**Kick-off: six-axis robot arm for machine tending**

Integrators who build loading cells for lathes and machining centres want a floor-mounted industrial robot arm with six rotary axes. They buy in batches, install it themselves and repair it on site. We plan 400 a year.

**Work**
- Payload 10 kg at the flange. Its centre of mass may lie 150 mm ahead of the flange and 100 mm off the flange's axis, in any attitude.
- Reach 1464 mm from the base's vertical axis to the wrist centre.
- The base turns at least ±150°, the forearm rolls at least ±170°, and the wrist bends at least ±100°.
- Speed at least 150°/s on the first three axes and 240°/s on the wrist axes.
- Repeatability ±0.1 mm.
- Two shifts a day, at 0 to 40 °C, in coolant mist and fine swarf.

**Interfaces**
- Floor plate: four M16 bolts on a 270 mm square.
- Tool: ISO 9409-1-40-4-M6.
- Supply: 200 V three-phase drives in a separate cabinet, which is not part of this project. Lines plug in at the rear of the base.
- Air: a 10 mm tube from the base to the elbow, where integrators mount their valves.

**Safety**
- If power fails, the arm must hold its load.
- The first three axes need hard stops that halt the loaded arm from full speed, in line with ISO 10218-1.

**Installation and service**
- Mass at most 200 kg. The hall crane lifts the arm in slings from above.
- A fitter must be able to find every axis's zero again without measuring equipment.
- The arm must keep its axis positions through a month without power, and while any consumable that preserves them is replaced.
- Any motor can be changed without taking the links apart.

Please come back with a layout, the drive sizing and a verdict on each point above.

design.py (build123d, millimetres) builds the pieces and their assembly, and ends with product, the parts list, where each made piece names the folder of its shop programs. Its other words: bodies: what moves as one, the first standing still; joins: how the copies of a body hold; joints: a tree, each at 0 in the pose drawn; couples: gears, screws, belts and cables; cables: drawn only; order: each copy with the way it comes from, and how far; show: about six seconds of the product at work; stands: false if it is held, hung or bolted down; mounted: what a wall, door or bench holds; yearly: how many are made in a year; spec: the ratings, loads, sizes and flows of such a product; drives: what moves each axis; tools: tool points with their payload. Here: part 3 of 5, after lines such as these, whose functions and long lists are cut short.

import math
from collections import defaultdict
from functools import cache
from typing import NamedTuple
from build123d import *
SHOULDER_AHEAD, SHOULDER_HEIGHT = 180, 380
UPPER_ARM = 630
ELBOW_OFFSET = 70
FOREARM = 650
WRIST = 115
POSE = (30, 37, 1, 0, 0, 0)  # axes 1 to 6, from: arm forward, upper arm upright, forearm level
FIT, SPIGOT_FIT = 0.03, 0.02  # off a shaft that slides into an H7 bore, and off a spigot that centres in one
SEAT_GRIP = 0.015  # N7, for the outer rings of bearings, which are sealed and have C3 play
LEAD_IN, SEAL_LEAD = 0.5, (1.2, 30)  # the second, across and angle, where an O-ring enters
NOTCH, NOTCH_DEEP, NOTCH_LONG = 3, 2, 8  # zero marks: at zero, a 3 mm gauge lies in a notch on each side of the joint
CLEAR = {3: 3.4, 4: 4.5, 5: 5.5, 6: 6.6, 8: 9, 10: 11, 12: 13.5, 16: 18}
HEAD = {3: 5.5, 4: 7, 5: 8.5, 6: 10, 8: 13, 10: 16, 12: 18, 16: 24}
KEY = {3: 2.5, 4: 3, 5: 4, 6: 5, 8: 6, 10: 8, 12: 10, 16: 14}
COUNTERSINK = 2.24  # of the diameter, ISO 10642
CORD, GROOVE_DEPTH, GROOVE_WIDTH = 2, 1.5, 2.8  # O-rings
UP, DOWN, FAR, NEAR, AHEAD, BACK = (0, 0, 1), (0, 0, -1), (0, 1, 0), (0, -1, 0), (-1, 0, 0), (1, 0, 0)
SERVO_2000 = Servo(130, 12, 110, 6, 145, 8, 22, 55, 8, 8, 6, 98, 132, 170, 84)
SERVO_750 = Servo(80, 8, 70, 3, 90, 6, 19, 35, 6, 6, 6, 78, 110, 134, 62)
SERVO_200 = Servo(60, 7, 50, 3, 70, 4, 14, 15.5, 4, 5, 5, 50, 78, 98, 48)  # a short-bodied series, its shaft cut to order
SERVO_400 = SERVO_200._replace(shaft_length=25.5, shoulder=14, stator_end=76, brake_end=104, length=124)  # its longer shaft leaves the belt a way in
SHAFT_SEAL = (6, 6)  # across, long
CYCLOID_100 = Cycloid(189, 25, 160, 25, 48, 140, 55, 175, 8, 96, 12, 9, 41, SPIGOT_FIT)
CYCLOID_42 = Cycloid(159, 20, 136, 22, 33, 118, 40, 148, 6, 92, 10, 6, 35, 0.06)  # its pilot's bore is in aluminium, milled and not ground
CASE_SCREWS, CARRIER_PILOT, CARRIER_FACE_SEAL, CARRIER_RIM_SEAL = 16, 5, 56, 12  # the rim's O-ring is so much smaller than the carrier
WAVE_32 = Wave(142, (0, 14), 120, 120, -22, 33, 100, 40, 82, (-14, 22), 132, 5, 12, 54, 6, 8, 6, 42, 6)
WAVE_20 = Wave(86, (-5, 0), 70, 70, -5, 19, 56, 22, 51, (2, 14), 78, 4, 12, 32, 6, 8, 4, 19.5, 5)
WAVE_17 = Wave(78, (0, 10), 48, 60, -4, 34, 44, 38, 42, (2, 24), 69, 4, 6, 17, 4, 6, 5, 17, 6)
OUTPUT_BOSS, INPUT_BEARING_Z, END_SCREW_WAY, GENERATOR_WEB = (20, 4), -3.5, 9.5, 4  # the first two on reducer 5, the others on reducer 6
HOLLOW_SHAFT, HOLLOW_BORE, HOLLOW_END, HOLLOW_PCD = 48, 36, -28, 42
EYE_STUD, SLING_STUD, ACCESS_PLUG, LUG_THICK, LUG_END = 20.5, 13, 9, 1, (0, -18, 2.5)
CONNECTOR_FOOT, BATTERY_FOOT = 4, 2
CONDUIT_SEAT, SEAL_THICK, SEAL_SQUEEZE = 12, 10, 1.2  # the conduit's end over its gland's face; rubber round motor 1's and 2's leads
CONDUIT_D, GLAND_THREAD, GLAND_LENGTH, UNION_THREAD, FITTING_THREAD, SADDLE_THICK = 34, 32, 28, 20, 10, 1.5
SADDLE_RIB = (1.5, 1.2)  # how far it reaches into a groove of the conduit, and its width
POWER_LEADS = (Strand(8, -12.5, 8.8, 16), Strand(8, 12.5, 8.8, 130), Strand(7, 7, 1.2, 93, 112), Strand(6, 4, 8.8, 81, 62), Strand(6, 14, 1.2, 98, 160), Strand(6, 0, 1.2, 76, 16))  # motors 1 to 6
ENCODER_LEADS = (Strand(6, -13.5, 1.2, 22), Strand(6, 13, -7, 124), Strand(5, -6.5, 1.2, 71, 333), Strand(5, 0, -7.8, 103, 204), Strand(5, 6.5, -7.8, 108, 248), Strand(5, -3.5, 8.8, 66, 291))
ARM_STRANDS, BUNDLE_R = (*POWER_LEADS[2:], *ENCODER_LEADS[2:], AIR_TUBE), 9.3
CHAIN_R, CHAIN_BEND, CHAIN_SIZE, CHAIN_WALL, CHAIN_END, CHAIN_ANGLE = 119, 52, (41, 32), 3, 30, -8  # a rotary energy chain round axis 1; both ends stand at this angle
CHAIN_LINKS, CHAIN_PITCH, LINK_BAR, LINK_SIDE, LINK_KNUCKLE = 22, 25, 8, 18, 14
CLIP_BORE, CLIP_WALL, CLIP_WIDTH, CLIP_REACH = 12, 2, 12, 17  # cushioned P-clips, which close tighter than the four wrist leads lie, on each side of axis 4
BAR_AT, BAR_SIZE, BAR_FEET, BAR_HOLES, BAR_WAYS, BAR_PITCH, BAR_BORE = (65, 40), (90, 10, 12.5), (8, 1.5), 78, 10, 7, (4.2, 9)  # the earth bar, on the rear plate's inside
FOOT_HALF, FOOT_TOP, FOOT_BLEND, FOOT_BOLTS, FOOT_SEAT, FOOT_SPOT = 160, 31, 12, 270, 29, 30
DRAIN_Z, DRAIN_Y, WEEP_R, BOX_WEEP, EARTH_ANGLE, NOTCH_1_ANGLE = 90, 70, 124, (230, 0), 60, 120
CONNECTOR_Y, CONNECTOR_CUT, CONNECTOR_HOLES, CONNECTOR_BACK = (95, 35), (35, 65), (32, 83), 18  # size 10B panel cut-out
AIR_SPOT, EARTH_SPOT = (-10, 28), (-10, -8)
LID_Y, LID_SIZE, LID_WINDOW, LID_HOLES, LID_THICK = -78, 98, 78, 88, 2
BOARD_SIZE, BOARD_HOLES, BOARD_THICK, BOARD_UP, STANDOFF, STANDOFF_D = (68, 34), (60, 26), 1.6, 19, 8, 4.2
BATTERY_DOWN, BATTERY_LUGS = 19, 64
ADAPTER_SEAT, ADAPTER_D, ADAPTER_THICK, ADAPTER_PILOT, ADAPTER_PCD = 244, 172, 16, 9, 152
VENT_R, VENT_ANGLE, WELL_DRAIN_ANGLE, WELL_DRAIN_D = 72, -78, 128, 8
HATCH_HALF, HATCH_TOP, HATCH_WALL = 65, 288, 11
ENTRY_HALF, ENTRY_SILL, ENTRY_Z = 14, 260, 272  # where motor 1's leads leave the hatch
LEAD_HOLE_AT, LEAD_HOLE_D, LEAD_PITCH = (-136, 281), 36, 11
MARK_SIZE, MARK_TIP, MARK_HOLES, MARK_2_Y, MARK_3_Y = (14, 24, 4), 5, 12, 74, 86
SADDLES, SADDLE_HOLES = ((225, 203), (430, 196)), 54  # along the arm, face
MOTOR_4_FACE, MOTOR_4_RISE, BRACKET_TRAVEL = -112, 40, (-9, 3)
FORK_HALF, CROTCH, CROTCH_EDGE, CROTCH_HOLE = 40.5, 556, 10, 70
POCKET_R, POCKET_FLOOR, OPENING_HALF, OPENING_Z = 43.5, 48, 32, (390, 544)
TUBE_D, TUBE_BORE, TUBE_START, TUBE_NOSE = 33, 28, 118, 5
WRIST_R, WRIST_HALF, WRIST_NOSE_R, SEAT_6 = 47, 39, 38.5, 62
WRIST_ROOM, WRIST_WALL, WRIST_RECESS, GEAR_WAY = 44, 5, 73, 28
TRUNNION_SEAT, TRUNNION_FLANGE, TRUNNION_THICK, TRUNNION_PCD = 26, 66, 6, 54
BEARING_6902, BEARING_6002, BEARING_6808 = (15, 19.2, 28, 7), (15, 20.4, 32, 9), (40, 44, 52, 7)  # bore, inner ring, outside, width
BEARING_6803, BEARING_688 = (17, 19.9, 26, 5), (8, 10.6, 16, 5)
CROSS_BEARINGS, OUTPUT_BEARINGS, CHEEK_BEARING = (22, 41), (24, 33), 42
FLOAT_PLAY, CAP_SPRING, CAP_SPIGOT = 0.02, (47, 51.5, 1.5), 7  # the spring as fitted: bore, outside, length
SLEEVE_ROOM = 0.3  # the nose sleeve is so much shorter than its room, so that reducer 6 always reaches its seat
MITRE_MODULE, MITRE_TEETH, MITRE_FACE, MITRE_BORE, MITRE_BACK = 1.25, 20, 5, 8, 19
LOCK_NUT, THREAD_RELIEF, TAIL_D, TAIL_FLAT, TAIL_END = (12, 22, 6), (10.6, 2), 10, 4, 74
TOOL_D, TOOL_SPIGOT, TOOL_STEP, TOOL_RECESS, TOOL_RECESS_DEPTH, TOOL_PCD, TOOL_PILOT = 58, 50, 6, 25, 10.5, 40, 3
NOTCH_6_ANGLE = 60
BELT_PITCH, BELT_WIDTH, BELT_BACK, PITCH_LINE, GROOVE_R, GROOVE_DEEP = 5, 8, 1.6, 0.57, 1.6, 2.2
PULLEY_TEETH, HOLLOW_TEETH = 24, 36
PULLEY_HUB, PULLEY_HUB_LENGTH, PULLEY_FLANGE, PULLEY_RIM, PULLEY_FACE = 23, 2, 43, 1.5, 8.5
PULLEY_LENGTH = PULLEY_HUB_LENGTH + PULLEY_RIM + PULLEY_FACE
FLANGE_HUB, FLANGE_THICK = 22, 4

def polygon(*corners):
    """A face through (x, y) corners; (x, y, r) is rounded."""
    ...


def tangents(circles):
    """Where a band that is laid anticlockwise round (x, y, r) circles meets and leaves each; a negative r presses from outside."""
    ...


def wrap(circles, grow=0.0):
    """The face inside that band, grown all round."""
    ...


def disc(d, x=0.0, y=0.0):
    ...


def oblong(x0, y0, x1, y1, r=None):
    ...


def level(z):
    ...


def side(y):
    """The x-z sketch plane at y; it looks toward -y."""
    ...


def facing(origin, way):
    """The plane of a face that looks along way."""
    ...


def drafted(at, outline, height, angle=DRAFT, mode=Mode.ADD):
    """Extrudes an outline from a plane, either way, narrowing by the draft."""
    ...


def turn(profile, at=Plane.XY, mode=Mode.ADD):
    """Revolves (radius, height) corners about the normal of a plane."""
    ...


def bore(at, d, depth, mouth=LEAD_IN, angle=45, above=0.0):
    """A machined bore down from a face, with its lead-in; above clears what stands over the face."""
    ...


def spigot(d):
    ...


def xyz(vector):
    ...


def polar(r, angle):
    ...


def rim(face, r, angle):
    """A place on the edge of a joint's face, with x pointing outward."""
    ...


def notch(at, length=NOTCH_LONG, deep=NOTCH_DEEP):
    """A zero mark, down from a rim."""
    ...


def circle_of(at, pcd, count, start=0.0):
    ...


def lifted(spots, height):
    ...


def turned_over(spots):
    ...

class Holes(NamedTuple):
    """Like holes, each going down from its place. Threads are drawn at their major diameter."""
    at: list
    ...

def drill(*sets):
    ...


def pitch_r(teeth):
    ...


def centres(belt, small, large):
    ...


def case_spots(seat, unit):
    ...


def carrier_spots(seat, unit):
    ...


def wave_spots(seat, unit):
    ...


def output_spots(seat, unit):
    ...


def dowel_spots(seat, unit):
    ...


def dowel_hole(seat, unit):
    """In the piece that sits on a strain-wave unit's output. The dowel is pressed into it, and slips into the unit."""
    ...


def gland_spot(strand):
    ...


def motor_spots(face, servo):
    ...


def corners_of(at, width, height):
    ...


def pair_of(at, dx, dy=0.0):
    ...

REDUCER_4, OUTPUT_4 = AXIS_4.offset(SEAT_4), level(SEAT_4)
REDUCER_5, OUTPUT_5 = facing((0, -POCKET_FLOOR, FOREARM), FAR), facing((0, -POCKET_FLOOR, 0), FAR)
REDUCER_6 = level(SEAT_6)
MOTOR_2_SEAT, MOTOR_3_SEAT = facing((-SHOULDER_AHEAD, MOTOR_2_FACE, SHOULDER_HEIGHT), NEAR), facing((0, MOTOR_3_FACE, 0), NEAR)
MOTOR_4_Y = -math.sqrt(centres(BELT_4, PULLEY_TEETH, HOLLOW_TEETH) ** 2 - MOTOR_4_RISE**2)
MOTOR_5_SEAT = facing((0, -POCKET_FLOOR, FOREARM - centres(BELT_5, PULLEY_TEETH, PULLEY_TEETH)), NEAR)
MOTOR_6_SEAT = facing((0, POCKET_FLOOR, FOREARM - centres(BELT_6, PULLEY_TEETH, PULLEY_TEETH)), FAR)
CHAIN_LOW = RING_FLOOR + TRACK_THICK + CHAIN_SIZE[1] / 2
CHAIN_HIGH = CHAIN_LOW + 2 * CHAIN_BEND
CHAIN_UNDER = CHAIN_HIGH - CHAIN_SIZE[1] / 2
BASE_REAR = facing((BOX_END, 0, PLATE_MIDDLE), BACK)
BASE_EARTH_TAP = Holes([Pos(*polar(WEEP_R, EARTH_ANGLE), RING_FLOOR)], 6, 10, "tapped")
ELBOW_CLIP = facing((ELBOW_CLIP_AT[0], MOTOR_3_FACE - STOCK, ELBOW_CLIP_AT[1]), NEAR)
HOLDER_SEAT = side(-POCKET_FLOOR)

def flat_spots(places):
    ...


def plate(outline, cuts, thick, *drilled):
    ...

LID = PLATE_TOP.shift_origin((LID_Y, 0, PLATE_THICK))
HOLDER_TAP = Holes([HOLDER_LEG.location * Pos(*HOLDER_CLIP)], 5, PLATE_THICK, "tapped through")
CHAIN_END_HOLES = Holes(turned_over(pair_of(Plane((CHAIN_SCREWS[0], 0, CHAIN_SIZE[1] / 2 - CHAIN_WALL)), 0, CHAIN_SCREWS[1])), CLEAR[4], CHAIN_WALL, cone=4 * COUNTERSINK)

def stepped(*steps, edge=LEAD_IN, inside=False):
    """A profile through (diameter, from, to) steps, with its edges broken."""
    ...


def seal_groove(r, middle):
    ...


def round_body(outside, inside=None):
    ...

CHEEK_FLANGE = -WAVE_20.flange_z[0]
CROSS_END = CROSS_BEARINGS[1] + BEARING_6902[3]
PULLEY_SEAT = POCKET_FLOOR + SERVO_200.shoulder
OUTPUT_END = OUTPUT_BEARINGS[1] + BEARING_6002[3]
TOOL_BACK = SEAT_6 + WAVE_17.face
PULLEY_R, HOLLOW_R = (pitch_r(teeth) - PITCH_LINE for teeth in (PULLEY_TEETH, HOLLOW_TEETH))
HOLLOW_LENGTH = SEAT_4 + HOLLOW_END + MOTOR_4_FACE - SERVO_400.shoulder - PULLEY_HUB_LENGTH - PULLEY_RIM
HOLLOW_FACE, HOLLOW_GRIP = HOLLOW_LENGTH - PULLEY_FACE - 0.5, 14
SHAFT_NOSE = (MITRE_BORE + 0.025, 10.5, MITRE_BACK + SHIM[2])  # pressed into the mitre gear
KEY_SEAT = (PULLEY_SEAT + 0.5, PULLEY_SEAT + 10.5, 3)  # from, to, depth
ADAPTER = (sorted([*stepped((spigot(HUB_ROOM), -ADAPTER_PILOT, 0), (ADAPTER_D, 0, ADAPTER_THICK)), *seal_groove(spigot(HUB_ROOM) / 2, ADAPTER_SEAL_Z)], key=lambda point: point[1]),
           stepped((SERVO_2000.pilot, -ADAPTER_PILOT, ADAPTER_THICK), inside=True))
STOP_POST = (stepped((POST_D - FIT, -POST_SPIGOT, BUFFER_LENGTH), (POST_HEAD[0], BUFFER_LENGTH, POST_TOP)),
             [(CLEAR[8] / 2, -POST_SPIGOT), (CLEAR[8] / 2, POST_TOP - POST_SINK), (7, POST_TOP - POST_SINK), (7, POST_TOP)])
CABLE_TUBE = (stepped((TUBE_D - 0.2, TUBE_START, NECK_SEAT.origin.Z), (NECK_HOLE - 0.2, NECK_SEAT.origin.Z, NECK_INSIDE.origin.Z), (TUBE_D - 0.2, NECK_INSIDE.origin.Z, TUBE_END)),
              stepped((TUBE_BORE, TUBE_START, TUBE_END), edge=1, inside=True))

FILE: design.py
TRUNNION_FORM = (stepped((spigot(WRIST_ROOM), CROSS_BEARINGS[0], TRUNNION_SEAT), (TRUNNION_FLANGE, TRUNNION_SEAT, TRUNNION_SEAT + TRUNNION_THICK), (BEARING_6808[1] - 1, TRUNNION_SEAT + TRUNNION_THICK, CHEEK_BEARING), (BEARING_6808[0] + 0.01, CHEEK_BEARING, PULLEY_SEAT - 0.5)),
                 stepped((BEARING_6902[2] - SEAT_GRIP, CROSS_BEARINGS[0], CROSS_END), (25, CROSS_END, PULLEY_SEAT - 0.5), edge=0.3, inside=True))
CAP_SHOULDER = CHEEK_BEARING + BEARING_6808[3] + CAP_SPRING[2] - POCKET_FLOOR
BEARING_CAP = (stepped((WAVE_20.pilot - FIT, -CAP_SPIGOT, 0), (WAVE_20.flange, 0, CHEEK_FLANGE)),
               stepped((BEARING_6808[2] + FLOAT_PLAY, -CAP_SPIGOT, CAP_SHOULDER), (CAP_SPRING[0] - 1, CAP_SHOULDER, CHEEK_FLANGE), inside=True))
SPACER_LENGTH, SLEEVE_LENGTH = CROSS_BEARINGS[1] - CROSS_BEARINGS[0] - BEARING_6902[3], SEAT_6 + WAVE_17.back - OUTPUT_END - SLEEVE_ROOM
BEARING_SPACER = (stepped((BEARING_6902[2] - 0.1, 0, SPACER_LENGTH), edge=0.3), stepped((24, 0, SPACER_LENGTH), edge=0.3, inside=True))
NOSE_SLEEVE = (stepped((BEARING_6002[2] - 0.1, 0, SLEEVE_LENGTH), edge=0.3), stepped((27, 0, SLEEVE_LENGTH), edge=0.3, inside=True))
SHAFT_SPACER = (stepped((19, 0, SPACER_LENGTH), edge=0.3), stepped((BEARING_6902[0] + 0.1, 0, SPACER_LENGTH), edge=0.3, inside=True))
DISTANCE_RING = (stepped((19, 0, PULLEY_SEAT - CROSS_END), edge=0.1), stepped((BEARING_6902[0] + 0.1, 0, PULLEY_SEAT - CROSS_END), edge=0.1, inside=True))
CROSS_SHAFT = (stepped(SHAFT_NOSE, (18, SHAFT_NOSE[2], CROSS_BEARINGS[0]), (BEARING_6902[0] + 0.01, CROSS_BEARINGS[0], PULLEY_SEAT - 0.5), (SERVO_200.shaft - FIT, PULLEY_SEAT - 0.5, POCKET_FLOOR + SERVO_200.shaft_length), edge=0.3), None)
RELIEF = (OUTPUT_END - 0.5, OUTPUT_END - 0.5 + THREAD_RELIEF[1])  # the thread runs out in it, so that the nut reaches the bearing
OUTPUT_SHAFT = (stepped(SHAFT_NOSE, (19, SHAFT_NOSE[2], OUTPUT_BEARINGS[0]), (BEARING_6002[0] + 0.01, OUTPUT_BEARINGS[0], RELIEF[0]), (THREAD_RELIEF[0], *RELIEF), (LOCK_NUT[0], RELIEF[1], OUTPUT_END + 9),
                        (TAIL_D - SPIGOT_FIT, OUTPUT_END + 9, TAIL_END), edge=0.3), None)
PULLEY = (stepped((PULLEY_HUB, 0, PULLEY_HUB_LENGTH), (PULLEY_FLANGE, PULLEY_HUB_LENGTH, PULLEY_HUB_LENGTH + PULLEY_RIM), (2 * PULLEY_R, PULLEY_HUB_LENGTH + PULLEY_RIM, PULLEY_LENGTH), edge=0.3),
          stepped((SERVO_200.shaft, 0, PULLEY_LENGTH), edge=0.3, inside=True))
FLANGE_FORM = (stepped((PULLEY_FLANGE, 0, PULLEY_RIM), (FLANGE_HUB, PULLEY_RIM, FLANGE_THICK), edge=0.3), None)
HOLLOW_PULLEY = (stepped((53, -3, HOLLOW_FACE - PULLEY_RIM), (62, HOLLOW_FACE - PULLEY_RIM, HOLLOW_FACE), (2 * HOLLOW_R, HOLLOW_FACE, HOLLOW_LENGTH), edge=0.3),
                 stepped((HOLLOW_SHAFT, -3, 0), (TUBE_D + 1, 0, HOLLOW_LENGTH), edge=0.3, inside=True))
TOOL_FLANGE = (stepped((TOOL_D, TOOL_BACK - TOOL_PILOT, WRIST - TOOL_STEP), (spigot(TOOL_SPIGOT), WRIST - TOOL_STEP, WRIST)),
               [(WAVE_17.output / 2 + LEAD_IN, TOOL_BACK - TOOL_PILOT), (WAVE_17.output / 2, TOOL_BACK - TOOL_PILOT + LEAD_IN), (WAVE_17.output / 2, TOOL_BACK), (0, TOOL_BACK),
                (0, WRIST - TOOL_RECESS_DEPTH), (TOOL_RECESS / 2, WRIST - TOOL_RECESS_DEPTH), (TOOL_RECESS / 2, WRIST - LEAD_IN), (TOOL_RECESS / 2 + LEAD_IN, WRIST)])
NOTCH_6_FLANGE = rim(facing((0, 0, TOOL_BACK - TOOL_PILOT), DOWN), TOOL_D / 2, -NOTCH_6_ANGLE)

ADAPTER_HOLES = Holes(circle_of(level(ADAPTER_THICK), ADAPTER_PCD, 4), CLEAR[8], ADAPTER_THICK, sink=(14, 9))
ADAPTER_MOTOR_TAPS = Holes(motor_spots(level(ADAPTER_THICK), SERVO_2000), 8, ADAPTER_THICK, "tapped through")
ADAPTER_PORT = Holes([facing((*polar(ADAPTER_D / 2, VENT_ANGLE), 6), (*polar(1, VENT_ANGLE), 0)).location], 6, 9, "tapped")
ADAPTER_WAY = Holes(ADAPTER_PORT.at, 4, (ADAPTER_D - SERVO_2000.pilot) / 2 + 1)
ADAPTER_VENT = Holes([Pos(*polar(VENT_R, VENT_ANGLE), ADAPTER_THICK)], 6, 8, "tapped")
TRUNNION_HOLES = Holes(circle_of(level(TRUNNION_SEAT + TRUNNION_THICK), TRUNNION_PCD, 4, 45), CLEAR[4], TRUNNION_THICK)
CAP_HOLES = Holes(wave_spots(level(CHEEK_FLANGE), WAVE_20), CLEAR[4], CHEEK_FLANGE)
CAP_JACKS = Holes(pair_of(level(CHEEK_FLANGE), WAVE_20.pcd), 4, CHEEK_FLANGE, "tapped through")  # screws in these lift the cap out
SHAFT_TAP = Holes([Pos(0, 0, POCKET_FLOOR + SERVO_200.shaft_length)], 5, 12, "tapped")
TAIL_TAP = Holes([Pos(0, 0, TAIL_END)], 5, 10, "tapped")
FLANGE_HOLE = Holes([Pos(0, 0, FLANGE_THICK)], CLEAR[5], FLANGE_THICK, cone=5 * COUNTERSINK)
HOLLOW_HOLES = Holes(circle_of(level(HOLLOW_LENGTH), HOLLOW_PCD, 4, 45), CLEAR[3], HOLLOW_LENGTH, sink=(6, HOLLOW_LENGTH - HOLLOW_GRIP))
TOOL_HOLES = Holes(lifted(output_spots(REDUCER_6, WAVE_17), WRIST - TOOL_RECESS_DEPTH - TOOL_BACK), CLEAR[4], WRIST - TOOL_RECESS_DEPTH - TOOL_BACK)
FLANGE_DOWEL = dowel_hole(REDUCER_6, WAVE_17)
TOOL_TAPS = Holes(circle_of(level(WRIST), TOOL_PCD, 4, 45), 6, 9, "tapped")
TOOL_DOWEL = Holes(circle_of(level(WRIST), TOOL_PCD, 1), 6, 7, "reamed")
MARK_SCREW_HOLES = Holes(pair_of(level(MARK_SIZE[2]), 0, MARK_HOLES), CLEAR[4], MARK_SIZE[2], cone=4 * COUNTERSINK)


def turned(form, *drilled):
    with BuildPart() as piece:
        round_body(*form)
        for holes in drilled:
            drill(holes)
    return piece.part


def make_motor_adapter():
    """Closes the grease room of axis 1; the plug beside the motor vents it, the one in the rim stays in"""
    return turned(ADAPTER, ADAPTER_HOLES, ADAPTER_MOTOR_TAPS, ADAPTER_VENT, ADAPTER_PORT, ADAPTER_WAY)


@cache
def make_stop_post():
    """Its spigot stands in a bored socket, and the screw only keeps it there. The buffer stops axis 3 at full speed; such a crash of
    axis 1 or 2 also bends the post, at about 60 kN, which the iron castings bear, and it is then renewed"""
    return turned(STOP_POST)


@cache
def make_pulley_flange():
    """Its steel hub carries the countersunk end screw's load across the pulley's bore"""
    return turned(FLANGE_FORM, FLANGE_HOLE)


def make_cable_tube():
    """Turns with the forearm, and keeps the leads off the fast hollow shaft"""
    return turned(CABLE_TUBE)


def make_trunnion():
    """Carries the cross shaft inside, and the wrist's second bearing outside"""
    return turned(TRUNNION_FORM, TRUNNION_HOLES)


def make_bearing_cap():
    """The wrist's second bearing floats in it, against a wave spring"""
    return turned(BEARING_CAP, CAP_HOLES, CAP_JACKS)


def make_bearing_spacer():
    return turned(BEARING_SPACER)


def make_shaft_spacer():
    """Leads the end screw's load from inner ring to inner ring, past the balls"""
    return turned(SHAFT_SPACER)


def make_nose_sleeve():
    """With its shim it holds the output shaft's two outer rings on their shoulder, also when their seat is warm"""
    return turned(NOSE_SLEEVE)


def make_distance_ring():
    return turned(DISTANCE_RING)


def make_tool_flange():
    """The screws clamp it to reducer 6, and the dowel in its back carries the torque."""
    with BuildPart() as flange:
        round_body(*TOOL_FLANGE)
        notch(NOTCH_6_FLANGE, NOTCH_LONG / 2)
        drill(TOOL_HOLES, TOOL_TAPS, TOOL_DOWEL, FLANGE_DOWEL)
    return flange.part


def key_outline(low, high, width):
    return wrap([(0, low + width / 2, width / 2), (0, high - width / 2, width / 2)])


def keyway_end(servo):
    return servo.shaft / 2 + 0.4 * servo.key + 0.3


def make_cross_shaft():
    with BuildPart() as shaft:
        round_body(*CROSS_SHAFT)
        extrude(Plane.YZ.offset(SERVO_200.shaft / 2 - KEY_SEAT[2]) * key_outline(*KEY_SEAT[:2], SERVO_200.key), 5, mode=Mode.SUBTRACT)
        drill(SHAFT_TAP)
    return shaft.part


def make_output_shaft():
    """Its flat drives the wave generator of reducer 6, which an end screw draws onto its tip"""
    with BuildPart() as shaft:
        round_body(*OUTPUT_SHAFT)
        extrude(Plane.YZ.offset(TAIL_FLAT) * oblong(-TAIL_D, TAIL_END - 18, TAIL_D, TAIL_END + 1), 3, mode=Mode.SUBTRACT)
        drill(TAIL_TAP)
    return shaft.part


def groove(radius):
    """One tooth space of a pulley, on +x."""
    return wrap([(radius - GROOVE_DEEP + GROOVE_R, 0, GROOVE_R), (radius + 3, 0, GROOVE_R)])


def cut_teeth(radius, teeth, low, high):
    extrude(Sketch([Pos(0, 0, low) * Rot(0, 0, 360 * k / teeth) * groove(radius) for k in range(teeth)]), high - low, mode=Mode.SUBTRACT)


@cache
def make_pulley():
    with BuildPart() as pulley:
        round_body(*PULLEY)
        cut_teeth(PULLEY_R, PULLEY_TEETH, PULLEY_LENGTH - PULLEY_FACE, PULLEY_LENGTH)
        extrude(oblong(0, -SERVO_200.key / 2, keyway_end(SERVO_200), SERVO_200.key / 2), PULLEY_LENGTH, mode=Mode.SUBTRACT)
    return pulley.part


def make_hollow_pulley():
    with BuildPart() as pulley:
        round_body(*HOLLOW_PULLEY)
        cut_teeth(HOLLOW_R, HOLLOW_TEETH, HOLLOW_FACE, HOLLOW_LENGTH)
        drill(HOLLOW_HOLES)
    return pulley.part


def zero_mark_blank():
    """The slot in its tip faces the upper arm's notch."""
    w, h = (v / 2 for v in MARK_SIZE[:2])
    tip, half = h + MARK_TIP, NOTCH / 2
    return polygon((-w, -h, 2), (w, -h, 2), (w, tip, 2), (half, tip), (half, tip - 4, 1), (-half, tip - 4, 1), (-half, tip), (-w, tip, 2)), []


@cache
def make_zero_mark():
    return plate(*zero_mark_blank(), MARK_SIZE[2], MARK_SCREW_HOLES)


# ================================================================ Bought: servo motors
def octagon(half, flat):
    return polygon((half, -flat), (half, flat), (flat, half), (-flat, half), (-half, flat), (-half, -flat), (-flat, -half), (flat, -half))


def power_socket(servo):
    """Its middle on the frame's side, and its width and height. Each socket is drawn with its lead's keyed plug in it"""
    return Vector(servo.frame / 2 - 1, 0, -(servo.flange + servo.stator_end) / 2), min(servo.frame / 4, 28), servo.frame / 12 + 4


def encoder_socket(servo):
    """How far it reaches from the axis, and its width."""
    return servo.frame * 0.53, servo.frame * 0.3


def face_seal_d(servo):
    return servo.pilot + 2


def end_tap(servo):
    return Holes([Pos(0, 0, servo.shaft_length)], servo.end_screw, 12 if servo.end_screw == 5 else 16, "tapped")


def clear_screws(servo, top, bottom):
    extrude(Sketch([level(top) * disc(HEAD[servo.screw] + 3, *s) for s in flat_spots(motor_spots(Plane.XY, servo))]), bottom - top, mode=Mode.SUBTRACT)


@cache
def make_stator(servo):
    half, pilot, journal, gap = servo.frame / 2, spigot(servo.pilot) / 2, servo.shaft / 2 + 1.55, servo.frame / 4 + 0.5
    middle, width, height = power_socket(servo)
    with BuildPart() as stator:
        extrude(level(-servo.flange) * octagon(half - 1, 0.29 * servo.frame), servo.flange - servo.stator_end)
        clear_screws(servo, -servo.flange, -servo.stator_end)
        extrude(octagon(half, (servo.pcd / 2 + 1.3 * servo.screw) * math.sqrt(2) - half), -servo.flange)
        turn([(0, 0), (pilot, 0), (pilot, servo.pilot_length - LEAD_IN), (pilot - LEAD_IN, servo.pilot_length), (0, servo.pilot_length)])
        extrude(facing(middle, BACK) * oblong(-width / 2, -width / 2, width / 2, width / 2, width / 5), height)
        turn([(0, 9), (journal, 9), (journal, -servo.flange), (gap, -servo.flange), (gap, 6 - servo.stator_end), (journal, 6 - servo.stator_end), (journal, -servo.stator_end), (0, -servo.stator_end)], mode=Mode.SUBTRACT)
        if servo.frame > 60:
            face_groove(face_seal_d(servo), 0)
            bore(level(servo.pilot_length), servo.shaft + 3 + 2 * SHAFT_SEAL[0], SHAFT_SEAL[1], 0)
        drill(Holes(motor_spots(Plane.XY, servo), CLEAR[servo.screw], servo.flange))
    return stator.part


@cache
def make_brake(servo):
    """Springs close it on the rotor's disc; 24 V lifts it."""
    top, bottom, room = -servo.stator_end, -servo.brake_end, servo.frame * 0.33 + 0.5
    with BuildPart() as brake:
        extrude(level(top) * octagon(servo.frame / 2 - 1, 0.29 * servo.frame), (bottom - top) * 0.6)
        drafted(level(top + (bottom - top) * 0.6), octagon(servo.frame / 2 - 1, 0.29 * servo.frame), (bottom - top) * 0.4, 25)
        clear_screws(servo, top, bottom)
        turn([(0, top), (room, top), (room, top - 7.5), (servo.shaft / 3 + 0.5, top - 7.5), (servo.shaft / 3 + 0.5, bottom), (0, bottom)], mode=Mode.SUBTRACT)
        if servo.frame > 100:  # the heads of the tie bolts
            heads = flat_spots(circle_of(Plane.XY, 0.8 * servo.frame, 4, 45))
            extrude(Sketch([level(bottom) * (disc(HEAD[5], *s) - Pos(*s) * hexagon(KEY[5])).face() for s in heads]), -5)
    return brake.part


@cache
def make_encoder(servo):
    top, bottom, r = -servo.brake_end, -servo.length, servo.cap / 2
    reach, width = encoder_socket(servo)
    with BuildPart() as encoder:
        turn([(0, top), (r, top), (r - 1, bottom, r / 10), (0, bottom)])
        extrude(level(top - 2) * oblong(0, -width / 2, reach, width / 2, 2), bottom - top + 3)
        extrude(level(top) * disc(servo.cap * 0.7), -10, mode=Mode.SUBTRACT)
    return encoder.part


def keyed_end(servo, at=Plane.XY):
    """A motor's shaft end with its key and tapped centre, on a flange face."""
    r, end = (servo.shaft - FIT) / 2, servo.shaft_length
    turn([(0, servo.shoulder), (r, servo.shoulder), (r, end - LEAD_IN), (r - LEAD_IN, end), (0, end)], at)
    extrude(at.location * (Plane.YZ.offset(r - 2) * key_outline(servo.shoulder + 0.5, end - 1, servo.key - FIT)), 2 + 0.4 * servo.key)
    drill(end_tap(servo)._replace(at=[at.location * s for s in end_tap(servo).at]))


@cache
def make_rotor(servo):
    journal, drum, tail, brake, code = servo.shaft / 2 + 1.5, servo.frame / 4, servo.shaft / 3, servo.frame * 0.33, servo.cap * 0.3
    front, back, lining, wheel = -servo.flange - 0.1, 6.1 - servo.stator_end, -servo.stator_end - 2, -servo.brake_end - 4
    with BuildPart() as rotor:
        turn([(0, servo.shoulder), (journal, servo.shoulder), (journal, front), (drum, front), (drum, back), (journal, back), (journal, lining), (brake, lining), (brake, lining - 5),
              (tail, lining - 5), (tail, wheel), (code, wheel), (code, wheel - 2), (0, wheel - 2)])
        keyed_end(servo)
    return rotor.part


# ================================================================ Bought: reducers
def carrier_taps(unit):
    return Holes(carrier_spots(Plane.XY, unit), unit.carrier_screw, 22, "tapped")


def output_taps(unit):
    thick = unit.face - unit.cup_z[1]
    return Holes(output_spots(Plane.XY, unit), unit.output_screw, *((thick - 3, "tapped") if thick > 10 else (thick, "tapped through")))


def races(r, unit, play):
    """The two main bearings, as ridges on a wall that rises at r."""
    return [p for z in (12 - unit.pilot_length, unit.nose_height - 15) for p in ((r, z - 4 - play), (r + 4 + play, z), (r, z + 4 + play))]


def face_groove(inside, z):
    """For an O-ring of this inside diameter, down from a face."""
    r = inside / 2 + (CORD - GROOVE_WIDTH) / 2
    turn([(r, z), (r + GROOVE_WIDTH, z), (r + GROOVE_WIDTH, z - GROOVE_DEPTH), (r, z - GROOVE_DEPTH)], mode=Mode.SUBTRACT)


CASE_SEAL_Z, LIP_SEAL = -6, (6, 8)


@cache
def make_cycloid_case(unit):
    pilot, inner, nose, low, top = (unit.pilot - unit.play) / 2, unit.carrier / 2 + 0.05, unit.pilot / 2 - 1, -unit.pilot_length, unit.nose_height
    with BuildPart() as case:
        round_body([(pilot - 1, low), (pilot, low + 1), *seal_groove(pilot, CASE_SEAL_Z), (pilot, 0), (unit.flange / 2, 0), (unit.flange / 2, unit.flange_height), (nose, unit.flange_height), (nose, top)],
                   [(inner, low), *races(inner, unit, 0.05), (inner, top - LIP_SEAL[1]), (unit.carrier / 2 + LIP_SEAL[0], top - LIP_SEAL[1]), (unit.carrier / 2 + LIP_SEAL[0], top)])
        drill(Holes(case_spots(level(unit.flange_height), unit), CLEAR[unit.screw], unit.flange_height))
    return case.part


@cache
def make_cycloid_carrier(unit):
    """With its three cranks, their planet gears and the two cycloid discs."""
    r, low = spigot(unit.carrier) / 2, 1 - unit.pilot_length
    with BuildPart() as carrier:
        round_body([(r, low), *races(r, unit, 0), (r, unit.face - LEAD_IN), (r - LEAD_IN, unit.face)], [(unit.hollow / 2, low), (unit.hollow / 2, unit.face)])
        for spot in circle_of(level(low), unit.carrier * 0.6, 3, 30):
            extrude(Plane(spot) * (disc(unit.carrier / 4) - disc(unit.carrier / 10)).face(), 6, mode=Mode.SUBTRACT)
        for inside in (CARRIER_FACE_SEAL, unit.carrier - CARRIER_RIM_SEAL):
            face_groove(inside, unit.face)
        drill(carrier_taps(unit))
    return carrier.part


def shaft_seal(r, outer, back, height):
    """Its open side lies so far above its back, or below."""
    way, front = math.copysign(1, height), back + height
    with BuildPart() as seal:
        turn([(outer, back), (outer, front), (outer - 1.5, front), (outer - 1.5, back + 2 * way), (r + 2.5, back + 2 * way), (r + 2, front - way), (r, front - 2 * way), (r + 1, back)])
    return seal.part


@cache
def make_lip_seal(unit):
    return shaft_seal(spigot(unit.carrier) / 2, unit.carrier / 2 + LIP_SEAL[0], unit.nose_height, -LIP_SEAL[1])


@cache
def make_motor_seal(servo):
    """Keeps the reducer's grease out of the motor and its brake; the lip points to the grease."""
    r = servo.shaft / 2 + 1.5
    return shaft_seal(r, r + SHAFT_SEAL[0], servo.pilot_length - SHAFT_SEAL[1], SHAFT_SEAL[1])


GEAR_WEB = 12


@cache
def make_input_gear(servo, unit, hub_end, tip):
    """The reducer's sun gear, bored for the motor's shaft; z = 0 is the motor's face. Its teeth are left off"""
    hub, stem, seat = unit.hollow / 2 - 1.5, servo.shaft / 2 + 2, servo.shaft_length + GEAR_WEB
    with BuildPart() as gear:
        round_body([(hub, servo.shoulder), (hub, hub_end), (stem, hub_end + 3), (stem, tip - 1), (stem - 1, tip)],
                   [(servo.shaft / 2, servo.shoulder), (servo.shaft / 2, servo.shaft_length + 0.5), (CLEAR[6] / 2, servo.shaft_length + 0.5), (CLEAR[6] / 2, seat), (5.5, seat), (5.5, tip)])
        extrude(level(servo.shoulder) * oblong(0, -servo.key / 2, keyway_end(servo), servo.key / 2), servo.shaft_length - servo.shoulder, mode=Mode.SUBTRACT)
    return gear.part


def roller_track(r, unit, play):
    z, roller = (unit.cup_z[1] + unit.front) / 2, min(3, (unit.front - unit.cup_z[1]) / 2 - 0.5) + play
    return [(r, z - roller), (r + roller, z), (r, z + roller)]


@cache
def make_wave_case(unit, shaft):
    """Circular spline, the outer ring of the crossed roller bearing, and the input's seal."""
    (low, high), pilot, inner, room = unit.flange_z, spigot(unit.pilot) / 2, unit.output / 2 + 0.05, unit.cup / 2 + 0.2
    rear = [(pilot - LEAD_IN, unit.back), (pilot, unit.back + LEAD_IN), (pilot, low)] if unit.back < low else []
    body = spigot(unit.body) / 2
    with BuildPart() as case:
        round_body([*rear, (unit.flange / 2, low), (unit.flange / 2, high - LEAD_IN), (unit.flange / 2 - LEAD_IN, high), (body, high), (body, unit.front - LEAD_IN), (body - LEAD_IN, unit.front)],
                   [(shaft / 2 + 0.05, unit.back), (shaft / 2 + 0.05, unit.cup_z[0] - 0.1), (room, unit.cup_z[0] - 0.1), (room, unit.cup_z[1] - 0.1), (inner, unit.cup_z[1] - 0.1), *roller_track(inner, unit, 0.05), (inner, unit.front)])
        drill(Holes(wave_spots(level(high), unit), CLEAR[unit.screw], high - low))
        if unit is WAVE_20:
            extrude(level(INPUT_BEARING_Z) * disc(BEARING_6803[2]), unit.cup_z[0] - INPUT_BEARING_Z, mode=Mode.SUBTRACT)
        if unit is WAVE_17:
            notch(rim(level(unit.front), body, NOTCH_6_ANGLE), NOTCH_LONG / 2)
    return case.part


@cache
def make_wave_output(unit, hollow=0):
    """Flexspline and output flange."""
    r, cup, (lip, floor) = spigot(unit.output) / 2, unit.cup / 2, unit.cup_z
    with BuildPart() as output:
        turn([(cup - 1, lip), (cup, lip), (cup, floor), (r, floor), *roller_track(r, unit, 0), (r, unit.face - LEAD_IN), (r - LEAD_IN, unit.face), (hollow / 2, unit.face), (hollow / 2, floor), (cup - 1, floor)])
        if unit is WAVE_20:  # the boss centres the wrist; the input's second bearing lies under it
            boss, top = spigot(OUTPUT_BOSS[0]) / 2, unit.face + OUTPUT_BOSS[1]
            turn([(0, unit.face), (boss, unit.face), (boss, top - LEAD_IN), (boss - LEAD_IN, top), (0, top)])
            bore(facing((0, 0, floor), DOWN), BEARING_688[2], BEARING_688[3], 0)
            bore(facing((0, 0, floor), DOWN), BEARING_688[2] - 3, BEARING_688[3] + 1, 0)
        drill(output_taps(unit), Holes(dowel_spots(Plane.XY, unit), unit.dowel, unit.dowel_depth))
    return output.part


def wave_generator(unit, shaft, low, high, hollow=0):
    r, lip = unit.cup / 2 - 1.05, unit.cup_z[0]
    turn([(hollow / 2, low), (shaft / 2, low), (shaft / 2, lip), (r, lip), (r, lip + 7), (shaft / 2, lip + 7), (shaft / 2, high), (hollow / 2, high)])


HOLLOW_TAPS = Holes(circle_of(facing((0, 0, HOLLOW_END), DOWN), HOLLOW_PCD, 4, 45), 3, 8, "tapped")
INPUT_5 = facing((0, 0, 0), DOWN)


def make_wave_input_4():
    with BuildPart() as shaft:
        wave_generator(WAVE_32, HOLLOW_SHAFT - FIT, HOLLOW_END, WAVE_32.cup_z[1] - 0.1, HOLLOW_BORE)
        drill(HOLLOW_TAPS)
    return shaft.part


def make_wave_input_5():
    """It runs in a ball bearing on each side of the cam, and these take the belt's pull."""
    (lip, floor), rear, front = WAVE_20.cup_z, BEARING_6803, BEARING_688
    with BuildPart() as shaft:
        wave_generator(WAVE_20, rear[0], -SERVO_200.shoulder, floor - 1)
        round_body(stepped((rear[1], INPUT_BEARING_Z + rear[3], lip + 1), (front[1], lip + 1, floor), (front[0], floor, floor + front[3]), edge=0.2))
        keyed_end(SERVO_200, INPUT_5)
    return shaft.part


def make_wave_input_6():
    tip = TAIL_END - SEAT_6
    with BuildPart() as hub:
        wave_generator(WAVE_17, 2 * TAIL_D, WAVE_17.back + 1, tip + GENERATOR_WEB, CLEAR[5])
        extrude(level(WAVE_17.back) * (disc(TAIL_D) & oblong(-TAIL_D, -TAIL_D, TAIL_FLAT + SPIGOT_FIT, TAIL_D)).face(), tip - WAVE_17.back, mode=Mode.SUBTRACT)
    return hub.part


# ================================================================ Bought: gears, belts, bearings, fittings
@cache
def make_mitre_gear():
    """Straight teeth, 20 degrees, with the cone's apex at the origin"""
    pitch, outer = math.radians(45), MITRE_MODULE * MITRE_TEETH / math.sqrt(2)
    tip, root, base = pitch + MITRE_MODULE / outer, pitch - 1.25 * MITRE_MODULE / outer, math.asin(math.sin(pitch) * math.cos(math.radians(20)))

    def involute(cone):
        return math.acos(math.cos(cone) / math.cos(base)) / math.sin(base) - math.acos(math.tan(base) / math.tan(cone)) if cone > base else 0

    def space(z):
        half = math.pi / MITRE_TEETH / 2 + 0.004 - involute(pitch)
        cones = (root, base, pitch, tip + 0.02)
        left, right = ([Vector(*polar(z * math.tan(c), way * math.degrees(half + involute(c))), z) for c in cones] for way in (1, -1))
        return Wire([Edge.make_line(left[0], left[1]), Edge.make_three_point_arc(*left[1:]), Edge.make_line(left[3], right[3]), Edge.make_three_point_arc(*right[:0:-1]), Edge.make_line(right[1], right[0]), Edge.make_line(right[0], left[0])])

    def on_cone(distance, cone):
        return tuple(distance / math.cos(cone - pitch) * f(cone) for f in (math.sin, math.cos))

    toe, heel = on_cone(outer - MITRE_FACE, root - 0.02), on_cone(outer, root - 0.04)
    with BuildPart() as gear:
        turn([(MITRE_BORE / 2, toe[1]), toe, on_cone(outer - MITRE_FACE, tip), on_cone(outer, tip), heel, (8, heel[1]), (8, MITRE_BACK), (MITRE_BORE / 2, MITRE_BACK)])
        cutter = Solid.make_loft([space(6), space(16)], ruled=True)
        add([cutter.rotate(Axis.Z, 360 * k / MITRE_TEETH) for k in range(MITRE_TEETH)], mode=Mode.SUBTRACT)
    return gear.part


def make_belt(length, teeth):
    """Round a motor's pulley, at the origin, and one of so many teeth. The teeth that lie in the pulleys are left off"""
    wheels = [(0, 0, PULLEY_R), (centres(length, PULLEY_TEETH, teeth), 0, pitch_r(teeth) - PITCH_LINE)]
    (_, _, low), (low_end, _, high) = bends = tangents(wheels)
    with BuildPart() as belt:
        extrude((wrap(wheels, BELT_BACK) - wrap(wheels)).face(), BELT_WIDTH)
        for start, end in ((low, low_end), (high, bends[0][0])):
            way, count = (end - start).normalized(), int(((end - start).length - 26) / BELT_PITCH)
            teeth = [(start + end) / 2 + way * (k - count / 2) * BELT_PITCH + Vector(-way.Y, way.X) * 0.3 for k in range(count + 1)]
            extrude(Sketch([disc(3, p.X, p.Y) for p in teeth]), BELT_WIDTH)
    return belt.part


@cache
def make_inner_ring(bearing):
    bore_d, ring, _, width = bearing
    with BuildPart() as inner:
        round_body([(ring / 2, 0), (ring / 2, width / 2 - 1), (ring / 2 - 1, width / 2), (ring / 2, width / 2 + 1), (ring / 2, width)], [(bore_d / 2, 0), (bore_d / 2, width)])
    return inner.part


@cache
def make_outer_ring(bearing):
    """With the balls and seals."""
    _, ring, outside, width = bearing
    r = ring / 2 + 0.05
    with BuildPart() as outer:
        round_body(stepped((outside, 0, width), edge=0.3), [(r + 0.5, 0), (r, 0.5), (r, width / 2 - 1), (r - 1, width / 2), (r, width / 2 + 1), (r, width - 0.5), (r + 0.5, width)])
    return outer.part


def hexagon(across):
    return polygon(*(polar(across / math.sqrt(3), 60 * k) for k in range(6)))


def shank(d, length):
    tip = min(0.12 * d, 0.6)
    turn([(0, 0), (d / 2, 0), (d / 2, tip - length), (d / 2 - tip, -length), (0, -length)])


@cache
def make_screw(standard, d, length):
    """ISO4762 socket cap, ISO7380 button head, ISO10642 countersunk or ISO4026 set screw."""
    with BuildPart() as screw:
        shank(d, length)
        if standard == "ISO4762":
            turn([(0, 0), (HEAD[d] / 2, 0), (HEAD[d] / 2, 0.9 * d), (HEAD[d] / 2 - 0.09 * d, d), (0, d)])
            extrude(level(d) * hexagon(KEY[d]), -0.55 * d, mode=Mode.SUBTRACT)
        elif standard == "ISO7380":
            turn([(0, 0), (0.95 * d, 0), (0.95 * d, 0.08 * d), (0.86 * d, 0.22 * d), (0.39 * d, 0.55 * d), (0, 0.55 * d)])
            extrude(level(0.55 * d) * hexagon(0.62 * d), -0.32 * d, mode=Mode.SUBTRACT)
        elif standard == "ISO10642":
            turn([(0, 0), (COUNTERSINK * d / 2, 0), (d / 2, (1 - COUNTERSINK) * d / 2), (0, (1 - COUNTERSINK) * d / 2)])
            extrude(hexagon(0.62 * d), -0.4 * d, mode=Mode.SUBTRACT)
        else:
            extrude(hexagon(d / 2), -0.4 * length, mode=Mode.SUBTRACT)
    return screw.part


@cache
def make_nut(d, across, thick):
    with BuildPart() as nut:
        extrude((hexagon(across) - disc(d)).face(), thick)
    return nut.part


def make_lock_nut():
    thread, outside, thick = LOCK_NUT
    with BuildPart() as nut:
        round_body([(9.5, 0), (outside / 2, 1), (outside / 2, thick)], [(thread / 2, 0), (thread / 2, thick)])
        with PolarLocations(outside / 2, 4):
            Box(4, 3, 3 * thick, mode=Mode.SUBTRACT)
    return nut.part


def make_key():
    with BuildPart() as key:
        extrude(Plane.YZ * key_outline(KEY_SEAT[0] + FIT, KEY_SEAT[1] - FIT, SERVO_200.key - FIT), SERVO_200.key)
    return key.part


@cache
def make_standoff():
    with BuildPart() as standoff:
        extrude((disc(STANDOFF_D) - disc(3)).face(), STANDOFF)
    return standoff.part


@cache
def make_o_ring(inside):
    with BuildPart() as ring:
        Torus(inside / 2 + CORD / 2, CORD / 2)
    return ring.part


@cache
def make_washer(bore_d, outside, thick):
    """Also a shim, a buffer, and a wave spring, whose waves are left off"""
    with BuildPart() as washer:
        extrude((disc(outside) - disc(bore_d)).face(), thick)
    return washer.part


@cache
def make_dowel(unit):
    with BuildPart() as dowel:
        round_body(stepped((unit.dowel, 0, 2 * unit.dowel_depth), edge=unit.dowel / 10))
    return dowel.part


@cache
def make_eye_bolt(d, stud):
    """DIN 580"""
    with BuildPart() as eye:
        with Locations((0, 0, 2.2 * d)):
            Torus(1.75 * d, 0.46 * d, rotation=(90, 0, 0))
        turn([(0, 0), (1.25 * d, 0), (1.25 * d, d / 3), (0.75 * d, 0.83 * d), (0, 0.83 * d)])
        shank(d, stud)
    return eye.part


@cache
def make_conduit_gland():
    """It parts along its axis, so that the leads go in with their plugs on. Its insert seals and grips them, and is drawn before it is squeezed"""
    r = CONDUIT_D / 2 + 3.5
    with BuildPart() as gland:
        shank(GLAND_THREAD, FITTING_THREAD)
        extrude(hexagon(2 * r), 7)
        turn([(0, 7), (r, 7), (r, GLAND_LENGTH - 3), (r - 2, GLAND_LENGTH), (0, GLAND_LENGTH)])
        extrude(level(CONDUIT_SEAT) * disc(CONDUIT_D + 1), GLAND_LENGTH, mode=Mode.SUBTRACT)
        extrude(facing((0, 0, 4), DOWN) * disc(27.5), GLAND_LENGTH, mode=Mode.SUBTRACT)
        extrude(Sketch([disc(strand.d + 0.1, *gland_spot(strand)) for strand in ARM_STRANDS]), GLAND_LENGTH, mode=Mode.SUBTRACT)
    return gland.part


@cache
def make_chain_end():
    """The chain's end link, to which the leads are tied; they run along y."""
    (w, h), wall = (v / 2 for v in CHAIN_SIZE), CHAIN_WALL
    with BuildPart() as link:
        extrude(side(0) * oblong(-w, -h, w, h, 2), CHAIN_END / 2, both=True)
        extrude(side(0) * oblong(wall - w, wall - h, w - wall, h - wall), CHAIN_END / 2, both=True, mode=Mode.SUBTRACT)
        extrude(level(-h) * oblong(wall - w, 4 - CHAIN_END / 2, w - wall, CHAIN_END / 2 - 4), wall, mode=Mode.SUBTRACT)
        drill(CHAIN_END_HOLES)
    return link.part

CHAIN_START = CHAIN_ANGLE - math.degrees(CHAIN_END / 2 / CHAIN_R)
LOWER_RUN = (CHAIN_LINKS * CHAIN_PITCH - math.pi * CHAIN_BEND - math.radians(POSE[0]) * CHAIN_R) / 2  # the bend rolls half as far as axis 1 turns


def chain_place(links):
    """So many links from the chain's fixed end, in the base's frame: x points across the chain, y to the bend's middle, z along it."""
    past = links * CHAIN_PITCH - LOWER_RUN
    climb = min(max(past / CHAIN_BEND, 0), math.pi)
    behind = LOWER_RUN + min(past, 0) + CHAIN_BEND * math.sin(climb) - max(past - math.pi * CHAIN_BEND, 0)
    return Rot(0, 0, CHAIN_START - math.degrees(behind / CHAIN_R)) * Pos(CHAIN_R, 0, CHAIN_LOW + CHAIN_BEND * (1 - math.cos(climb))) * Rot(90 - math.degrees(climb), 0, 0)


@cache
def chain_links():
    """Each link has two sides and two crossbars that open. The links are drawn as one, without their pins and stops"""
    (w, h), wall = (v / 2 for v in CHAIN_SIZE), CHAIN_WALL
    with BuildPart() as link:
        extrude(Plane.YZ * polygon((-h, -LINK_BAR / 2), (0, -LINK_SIDE / 2), (h, -LINK_BAR / 2), (h, LINK_BAR / 2), (0, LINK_SIDE / 2), (-h, LINK_BAR / 2)), w, both=True)
        extrude(oblong(wall - w, wall - h, w - wall, h - wall), LINK_SIDE, both=True, mode=Mode.SUBTRACT)
    with BuildPart() as knuckle:
        for way in (-1, 1):
            extrude(Plane.YZ.offset(way * (w - wall / 2)) * disc(LINK_KNUCKLE), wall / 3, both=True)
    with BuildPart() as chain:
        add([chain_place(k + 0.5) * link.part for k in range(CHAIN_LINKS)] + [chain_place(k) * knuckle.part for k in range(CHAIN_LINKS + 1)])
        for angle, z in ((CHAIN_ANGLE, CHAIN_LOW), (CHAIN_ANGLE + POSE[0], CHAIN_HIGH)):
            extrude(Rot(0, 0, angle) * Pos(CHAIN_R, 0, z) * (side(0) * oblong(-2 * w, -h, 2 * w, h)), CHAIN_END / 2, both=True, mode=Mode.SUBTRACT)
    return chain.part


def make_chain_run(keep):
    """The chain is one, and is drawn in two: under its upper run it stays with the base, and the rest goes with the turret"""
    with BuildPart() as run:
        add(chain_links())
        split(bisect_by=level(CHAIN_UNDER - 0.5), keep=keep)
    return run.solids().sort_by(SortBy.VOLUME)[-1]


@cache
def make_cable_clip():
    """Its screw stands at the origin, and the leads run along x."""
    r = CLIP_BORE / 2 + CLIP_WALL
    with BuildPart() as clip:
        extrude(Plane.YZ * disc(2 * r, CLIP_REACH, r), CLIP_WIDTH / 2, both=True)
        extrude(polygon((-CLIP_WIDTH / 2, -CLIP_WIDTH / 2, 4), (CLIP_WIDTH / 2, -CLIP_WIDTH / 2, 4), (CLIP_WIDTH / 2, CLIP_REACH), (-CLIP_WIDTH / 2, CLIP_REACH)), CLIP_WALL - 0.2)
        extrude(Plane.YZ * disc(CLIP_BORE, CLIP_REACH, r), CLIP_WIDTH / 2, both=True, mode=Mode.SUBTRACT)
        drill(Holes([Pos(0, 0, CLIP_WALL)], CLEAR[5], CLIP_WALL))
    return clip.part


BAR_SPOTS = [(k - (BAR_WAYS - 1) / 2) * BAR_PITCH for k in range(BAR_WAYS)]


def make_earth_bar():
    """One conductor goes into each way, under a screw of its own. The screws are drawn by their heads"""
    length, width, height = BAR_SIZE
    with BuildPart() as bar:
        extrude(level(BAR_FEET[1]) * oblong(-length / 2, -width / 2, length / 2, width / 2), height - BAR_FEET[1])
        for way in (-1, 1):  # its feet keep it clear of the connectors' screws
            extrude(disc(BAR_FEET[0], way * BAR_HOLES / 2), BAR_FEET[1])
        for x in BAR_SPOTS:
            top = facing((x, width / 2, height - BAR_BORE[1] / 2), FAR)
            extrude(top * disc(HEAD[3]), 3)
            extrude(top.offset(3) * oblong(-0.4, -HEAD[3], 0.4, HEAD[3]), -1.2, mode=Mode.SUBTRACT)
        drill(Holes([Pos(x, 0, height) for x in BAR_SPOTS], *BAR_BORE), Holes(pair_of(level(height), BAR_HOLES), CLEAR[4], height))
    return bar.part


@cache
def make_air_union():
    with BuildPart() as union:
        shank(UNION_THREAD, FITTING_THREAD)
        extrude(hexagon(24), 6)
        turn([(0, 6), (9, 6), (9, 14), (7, 14), (7, 16), (8.5, 16), (8.5, 18), (0, 18)])
        extrude(level(-FITTING_THREAD) * disc(10.4), 30, mode=Mode.SUBTRACT)
    return union.part


def make_access_plug():
    with BuildPart() as plug:
        shank(UNION_THREAD, ACCESS_PLUG)
        extrude(hexagon(10), -6, mode=Mode.SUBTRACT)
    return plug.part


@cache
def make_saddle():
    """Its rib lies in a groove of the corrugated conduit and holds it lengthwise. The conduit's grooves are left off"""
    r, thick, half, (reach, width) = CONDUIT_D / 2 + 0.3, SADDLE_THICK, SADDLE_HOLES / 2 + 7, SADDLE_RIB
    with BuildPart() as saddle:
        extrude(side(0) * polygon((-half, 0), (half, 0), (half, thick), (r + thick, thick), (r + thick, 2 * r + thick, r + thick), (-r - thick, 2 * r + thick, r + thick), (-r - thick, thick), (-half, thick)), 9, both=True)
        extrude(side(0) * polygon((-r, 0), (r, 0), (r, 2 * r, r), (-r, 2 * r, r)), 9, both=True, mode=Mode.SUBTRACT)
        revolve(level(r) * oblong(CONDUIT_D / 2 - reach, -width / 2, r + thick / 2, width / 2), Axis((0, 0, r), NEAR), 180)
        drill(Holes(pair_of(level(thick), SADDLE_HOLES), CLEAR[5], thick))
    return saddle.part


def make_fork_plug():
    """Two soft ribs grip and seal the hole, which is left as cored"""
    r = CROTCH_HOLE / 2
    ribs = [point for z in (-1.5, -4) for point in ((r - 1, z + 0.5), (r + 1.3, z), (r - 1, z - 1))]
    with BuildPart() as plug:
        turn([(0, 1.5), (r + 2, 1.5), (r + 2.5, 0), (r - 1, 0), *ribs, (r - 2, -8), (r - 4, -8), (r - 4, -1.5), (0, -1.5)])
    return plug.part


def lead_holes(axis):
    """For a motor's two leads, side by side."""
    return Sketch([disc(leads[axis - 1].d, way * LEAD_PITCH / 2) for leads, way in ((POWER_LEADS, -1), (ENCODER_LEADS, 1))])


def make_grommet():
    """Two ribs grip the hole, which motor 2's plugs can pass. It is slit for the leads, and the slits are left off"""
    r = LEAD_HOLE_D / 2
    ribs = [point for z in (-3, -7) for point in ((r, z + 0.5), (r + 0.4, z), (r, z - 1.5))]
    with BuildPart() as grommet:
        turn([(0, 1.5), (r + 2, 1.5), (r + 2.5, 0), (r, 0), *ribs, (r - 1, -SEAL_THICK), (0, -SEAL_THICK)])
        extrude(lead_holes(2), SEAL_THICK, both=True, mode=Mode.SUBTRACT)
    return grommet.part


def make_entry_seal():
    """A slit rubber block round motor 1's leads; it is pressed into the hatch's wall, under the lid"""
    half, low, high = ENTRY_HALF + SEAL_SQUEEZE, ENTRY_SILL - ENTRY_Z, HATCH_TOP + SEAL_SQUEEZE - ENTRY_Z
    with BuildPart() as seal:
        extrude(polygon((1 - ENTRY_HALF, low), (ENTRY_HALF - 1, low), (half, low + 3), (half, high), (-half, high), (-half, low + 3)), SEAL_THICK)
        extrude(lead_holes(1), SEAL_THICK, mode=Mode.SUBTRACT)
    return seal.part


@cache
def make_connector():
    """A size 10B bulkhead housing with its keyed insert and locking pegs."""
    (w, h), (across, along) = (v / 2 for v in CONNECTOR_CUT), (v / 2 + 5.5 for v in CONNECTOR_HOLES)
    with BuildPart() as connector:
        extrude(oblong(-across, -along, across, along, 5), CONNECTOR_FOOT)
        extrude(oblong(-w - 2, -h - 4, w + 2, h + 4, 4), 27)
        extrude(oblong(1.5 - w, 2 - h, w - 1.5, h - 2, 3), -CONNECTOR_BACK)
        extrude(level(27) * polygon((2 - w, -h), (w - 2, -h), (w - 2, h - 6), (w - 8, h), (2 - w, h)), -14, mode=Mode.SUBTRACT)
        with Locations((0, 0, 13)), GridLocations(12, 11, 2, 5):
            Cylinder(1.25, 10, align=(Align.CENTER, Align.CENTER, Align.MIN))
        with Locations((0, 0, 18)), GridLocations(2 * w + 4, 44, 2, 2):
            Cylinder(3, 8, rotation=(0, 90, 0))
        drill(Holes(corners_of(level(CONNECTOR_FOOT), *CONNECTOR_HOLES), CLEAR[4], CONNECTOR_FOOT))
    return connector.part


def make_battery_pack():
    with BuildPart() as pack:
        extrude(oblong(-BATTERY_LUGS / 2 - 4, -5, BATTERY_LUGS / 2 + 4, 5, 3), BATTERY_FOOT)
        extrude(Plane.YZ * oblong(-15, 0, 15, 16, 6), 26, both=True)
        drill(Holes(pair_of(level(BATTERY_FOOT), BATTERY_LUGS), CLEAR[3], BATTERY_FOOT))
    return pack.part


@cache
def make_earth_lug():
    with BuildPart() as lug:
        extrude((wrap([(0, 0, 6), (0, -14, 3)]) - disc(CLEAR[6])).face(), LUG_THICK)
        extrude(side(LUG_END[1]) * disc(2 * LUG_END[2], 0, LUG_END[2]), -8)
    return lug.part


# ================================================================ Where every copy sits, in the order in which it goes on
ANCHOR_LENGTH = 45
BASE = Pos(0, 0, ANCHOR_LENGTH - FOOT_SEAT)  # the top of the user's steel floor plate, which the anchor bolts go through
TURRET = BASE * Rot(0, 0, POSE[0])
ARM = TURRET * Pos(-SHOULDER_AHEAD, 0, SHOULDER_HEIGHT) * Rot(0, POSE[1], 0)
ELBOW = ARM * Pos(0, 0, UPPER_ARM) * Rot(0, POSE[2], 0)
FORE = ELBOW * Pos(0, 0, ELBOW_OFFSET) * Rot(0, -90, 0) * Rot(0, 0, POSE[3])
HAND = FORE * Pos(0, 0, FOREARM) * Rot(0, POSE[4], 0)
TOOL = HAND * Rot(0, 0, POSE[5])
FLIP = Rot(180, 0, 0)

MOTOR_1 = TURRET * facing((0, 0, ADAPTER_SEAT + ADAPTER_THICK), DOWN).location
MOTOR_2 = TURRET * facing(MOTOR_2_SEAT.origin, FAR).location * Rot(0, 0, 90)
MOTOR_3 = ELBOW * facing(MOTOR_3_SEAT.origin, FAR).location
MOTOR_4 = ELBOW * facing((MOTOR_4_FACE, MOTOR_4_Y, ELBOW_OFFSET + MOTOR_4_RISE), AHEAD).location
PULLEY_4 = MOTOR_4 * Pos(0, 0, SERVO_400.shoulder - SERVO_200.shoulder)  # its pulley sits as on a wrist motor with its face here
MOTOR_5, MOTOR_6 = FORE * MOTOR_5_SEAT.location * Rot(0, 0, -90), FORE * MOTOR_6_SEAT.location * Rot(0, 0, 90)
SHAFT_4 = ELBOW * REDUCER_4.offset(HOLLOW_END).location * FLIP
SHAFT_5 = FORE * REDUCER_5.location * INPUT_5.location
CROSS = HAND * facing((0, 0, 0), FAR).location
REAR_PLATE = BASE * BASE_REAR.location
REAR_LID = REAR_PLATE * LID.location
EARTH_LUG = REAR_PLATE * Pos(*EARTH_SPOT) * Rot(0, 180, 0)
EARTH_BAR = REAR_PLATE * Pos(*BAR_AT) * Rot(0, 180, 0)
CLIP_HOLDER = FORE * HOLDER_SEAT.location
CLIPS = (ELBOW * ELBOW_CLIP.location, CLIP_HOLDER * HOLDER_TAP.at[0] * Rot(0, 0, -90))
BASE_LUG = BASE * BASE_EARTH_TAP.at[0] * Rot(0, 0, EARTH_ANGLE)
BOARD = REAR_LID * Pos(0, BOARD_UP, LID_THICK - STANDOFF) * FLIP
BATTERY = REAR_LID * Pos(0, -BATTERY_DOWN, LID_THICK - STANDOFF) * FLIP
INPUT_GEARS = ((SERVO_2000, CYCLOID_100, 60, 82), (SERVO_2000, CYCLOID_100, 74, 135), (SERVO_750, CYCLOID_42, 40, 74))  # end of the hub, tip
BELT_SIDE = SERVO_200.shoulder + PULLEY_HUB_LENGTH + PULLEY_RIM + (PULLEY_FACE - BELT_WIDTH) / 2
SERVOS = {"2 kW": SERVO_2000, "750 W": SERVO_750, "400 W": SERVO_400, "200 W": SERVO_200}
CYCLOIDS, WAVES = {100: CYCLOID_100, 42: CYCLOID_42}, {32: WAVE_32, 20: WAVE_20, 17: WAVE_17}
SCREW_NAMES = {"ISO4762": "Screw", "ISO7380": "Button screw", "ISO10642": "Countersunk screw", "ISO4026": "Plug"}
PLACES, BODIES, STANDARD_PARTS = defaultdict(list), {"base": []}, {}
PLATED = {"Screw M4x6", "Screw M4x8", "Screw M4x10", "Screw M5x10", "Screw M5x16", "Screw M6x8", "Screw M6x12", "Countersunk screw M4x10", "Countersunk screw M4x20"}  # the earth screws, and those of covers and plates


def on(frame, *spots):
    """Planes and places of a link, in the product's frame."""
    return [frame * (s.location if isinstance(s, Plane) else s) for s in spots]


def z_of(place, way=1):
    return xyz(Plane(place).z_dir * way)


def fit(piece, body, places):
    """Notes copies of a piece on a body, and gives their names."""
    names = [f"{piece}-{len(PLACES[piece]) + k + 1}" for k in range(len(places))]
    PLACES[piece] += places
    BODIES.setdefault(body, []).extend(names)
    return names


def put(piece, body, places, travel=40, way=1):
    """A step: copies come down their own z, or up it."""
    return {"put": fit(piece, body, places), "from": z_of(places[0], way), "travel": travel}


def screws(d, length, body, places, travel=0, standard="ISO4762"):
    name = f"{SCREW_NAMES[standard]} M{d}x{length}"
    STANDARD_PARTS[name] = {"bought": f"{standard} M{d}x{length}", "finish": "zinc steel" if name in PLATED else "blackened steel"}
    return put(name, body, places, length + 5 + travel)


def plugs(d, length, body, places, travel=0):
    """Set screws in thread sealant close the grease ports and the transport holes."""
    return screws(d, length, body, lifted(places, -0.5), travel, "ISO4026")


def o_ring(inside, body, place, travel, way=1):
    STANDARD_PARTS[f"O-ring {inside:g}"] = {"bought": f"ORING {inside:g}x{CORD}", "material": "rubber NBR"}
    return put(f"O-ring {inside:g}", body, [place], travel, way)


def together(name, steps, way, travel):
    """What is built aside first, and then goes on as one."""
    return [{"group": name, "steps": steps}, {"put": [f"@{name}"], "from": way, "travel": travel}]


def motor(size, axis, body, place):
    parts = ("Stator", "Brake", "Encoder", *(["Shaft seal"] if SERVOS[size].frame > 60 else []))
    return {"put": [*(name for part in parts for name in fit(f"{part} {size}", body, [place])), *fit(f"Rotor {size}", f"rotor {axis}", [place])]}


def motor_screws(servo, length, body, place, travel):
    return screws(servo.screw, length, body, on(place, *turned_over(motor_spots(level(-servo.flange), servo))), travel)
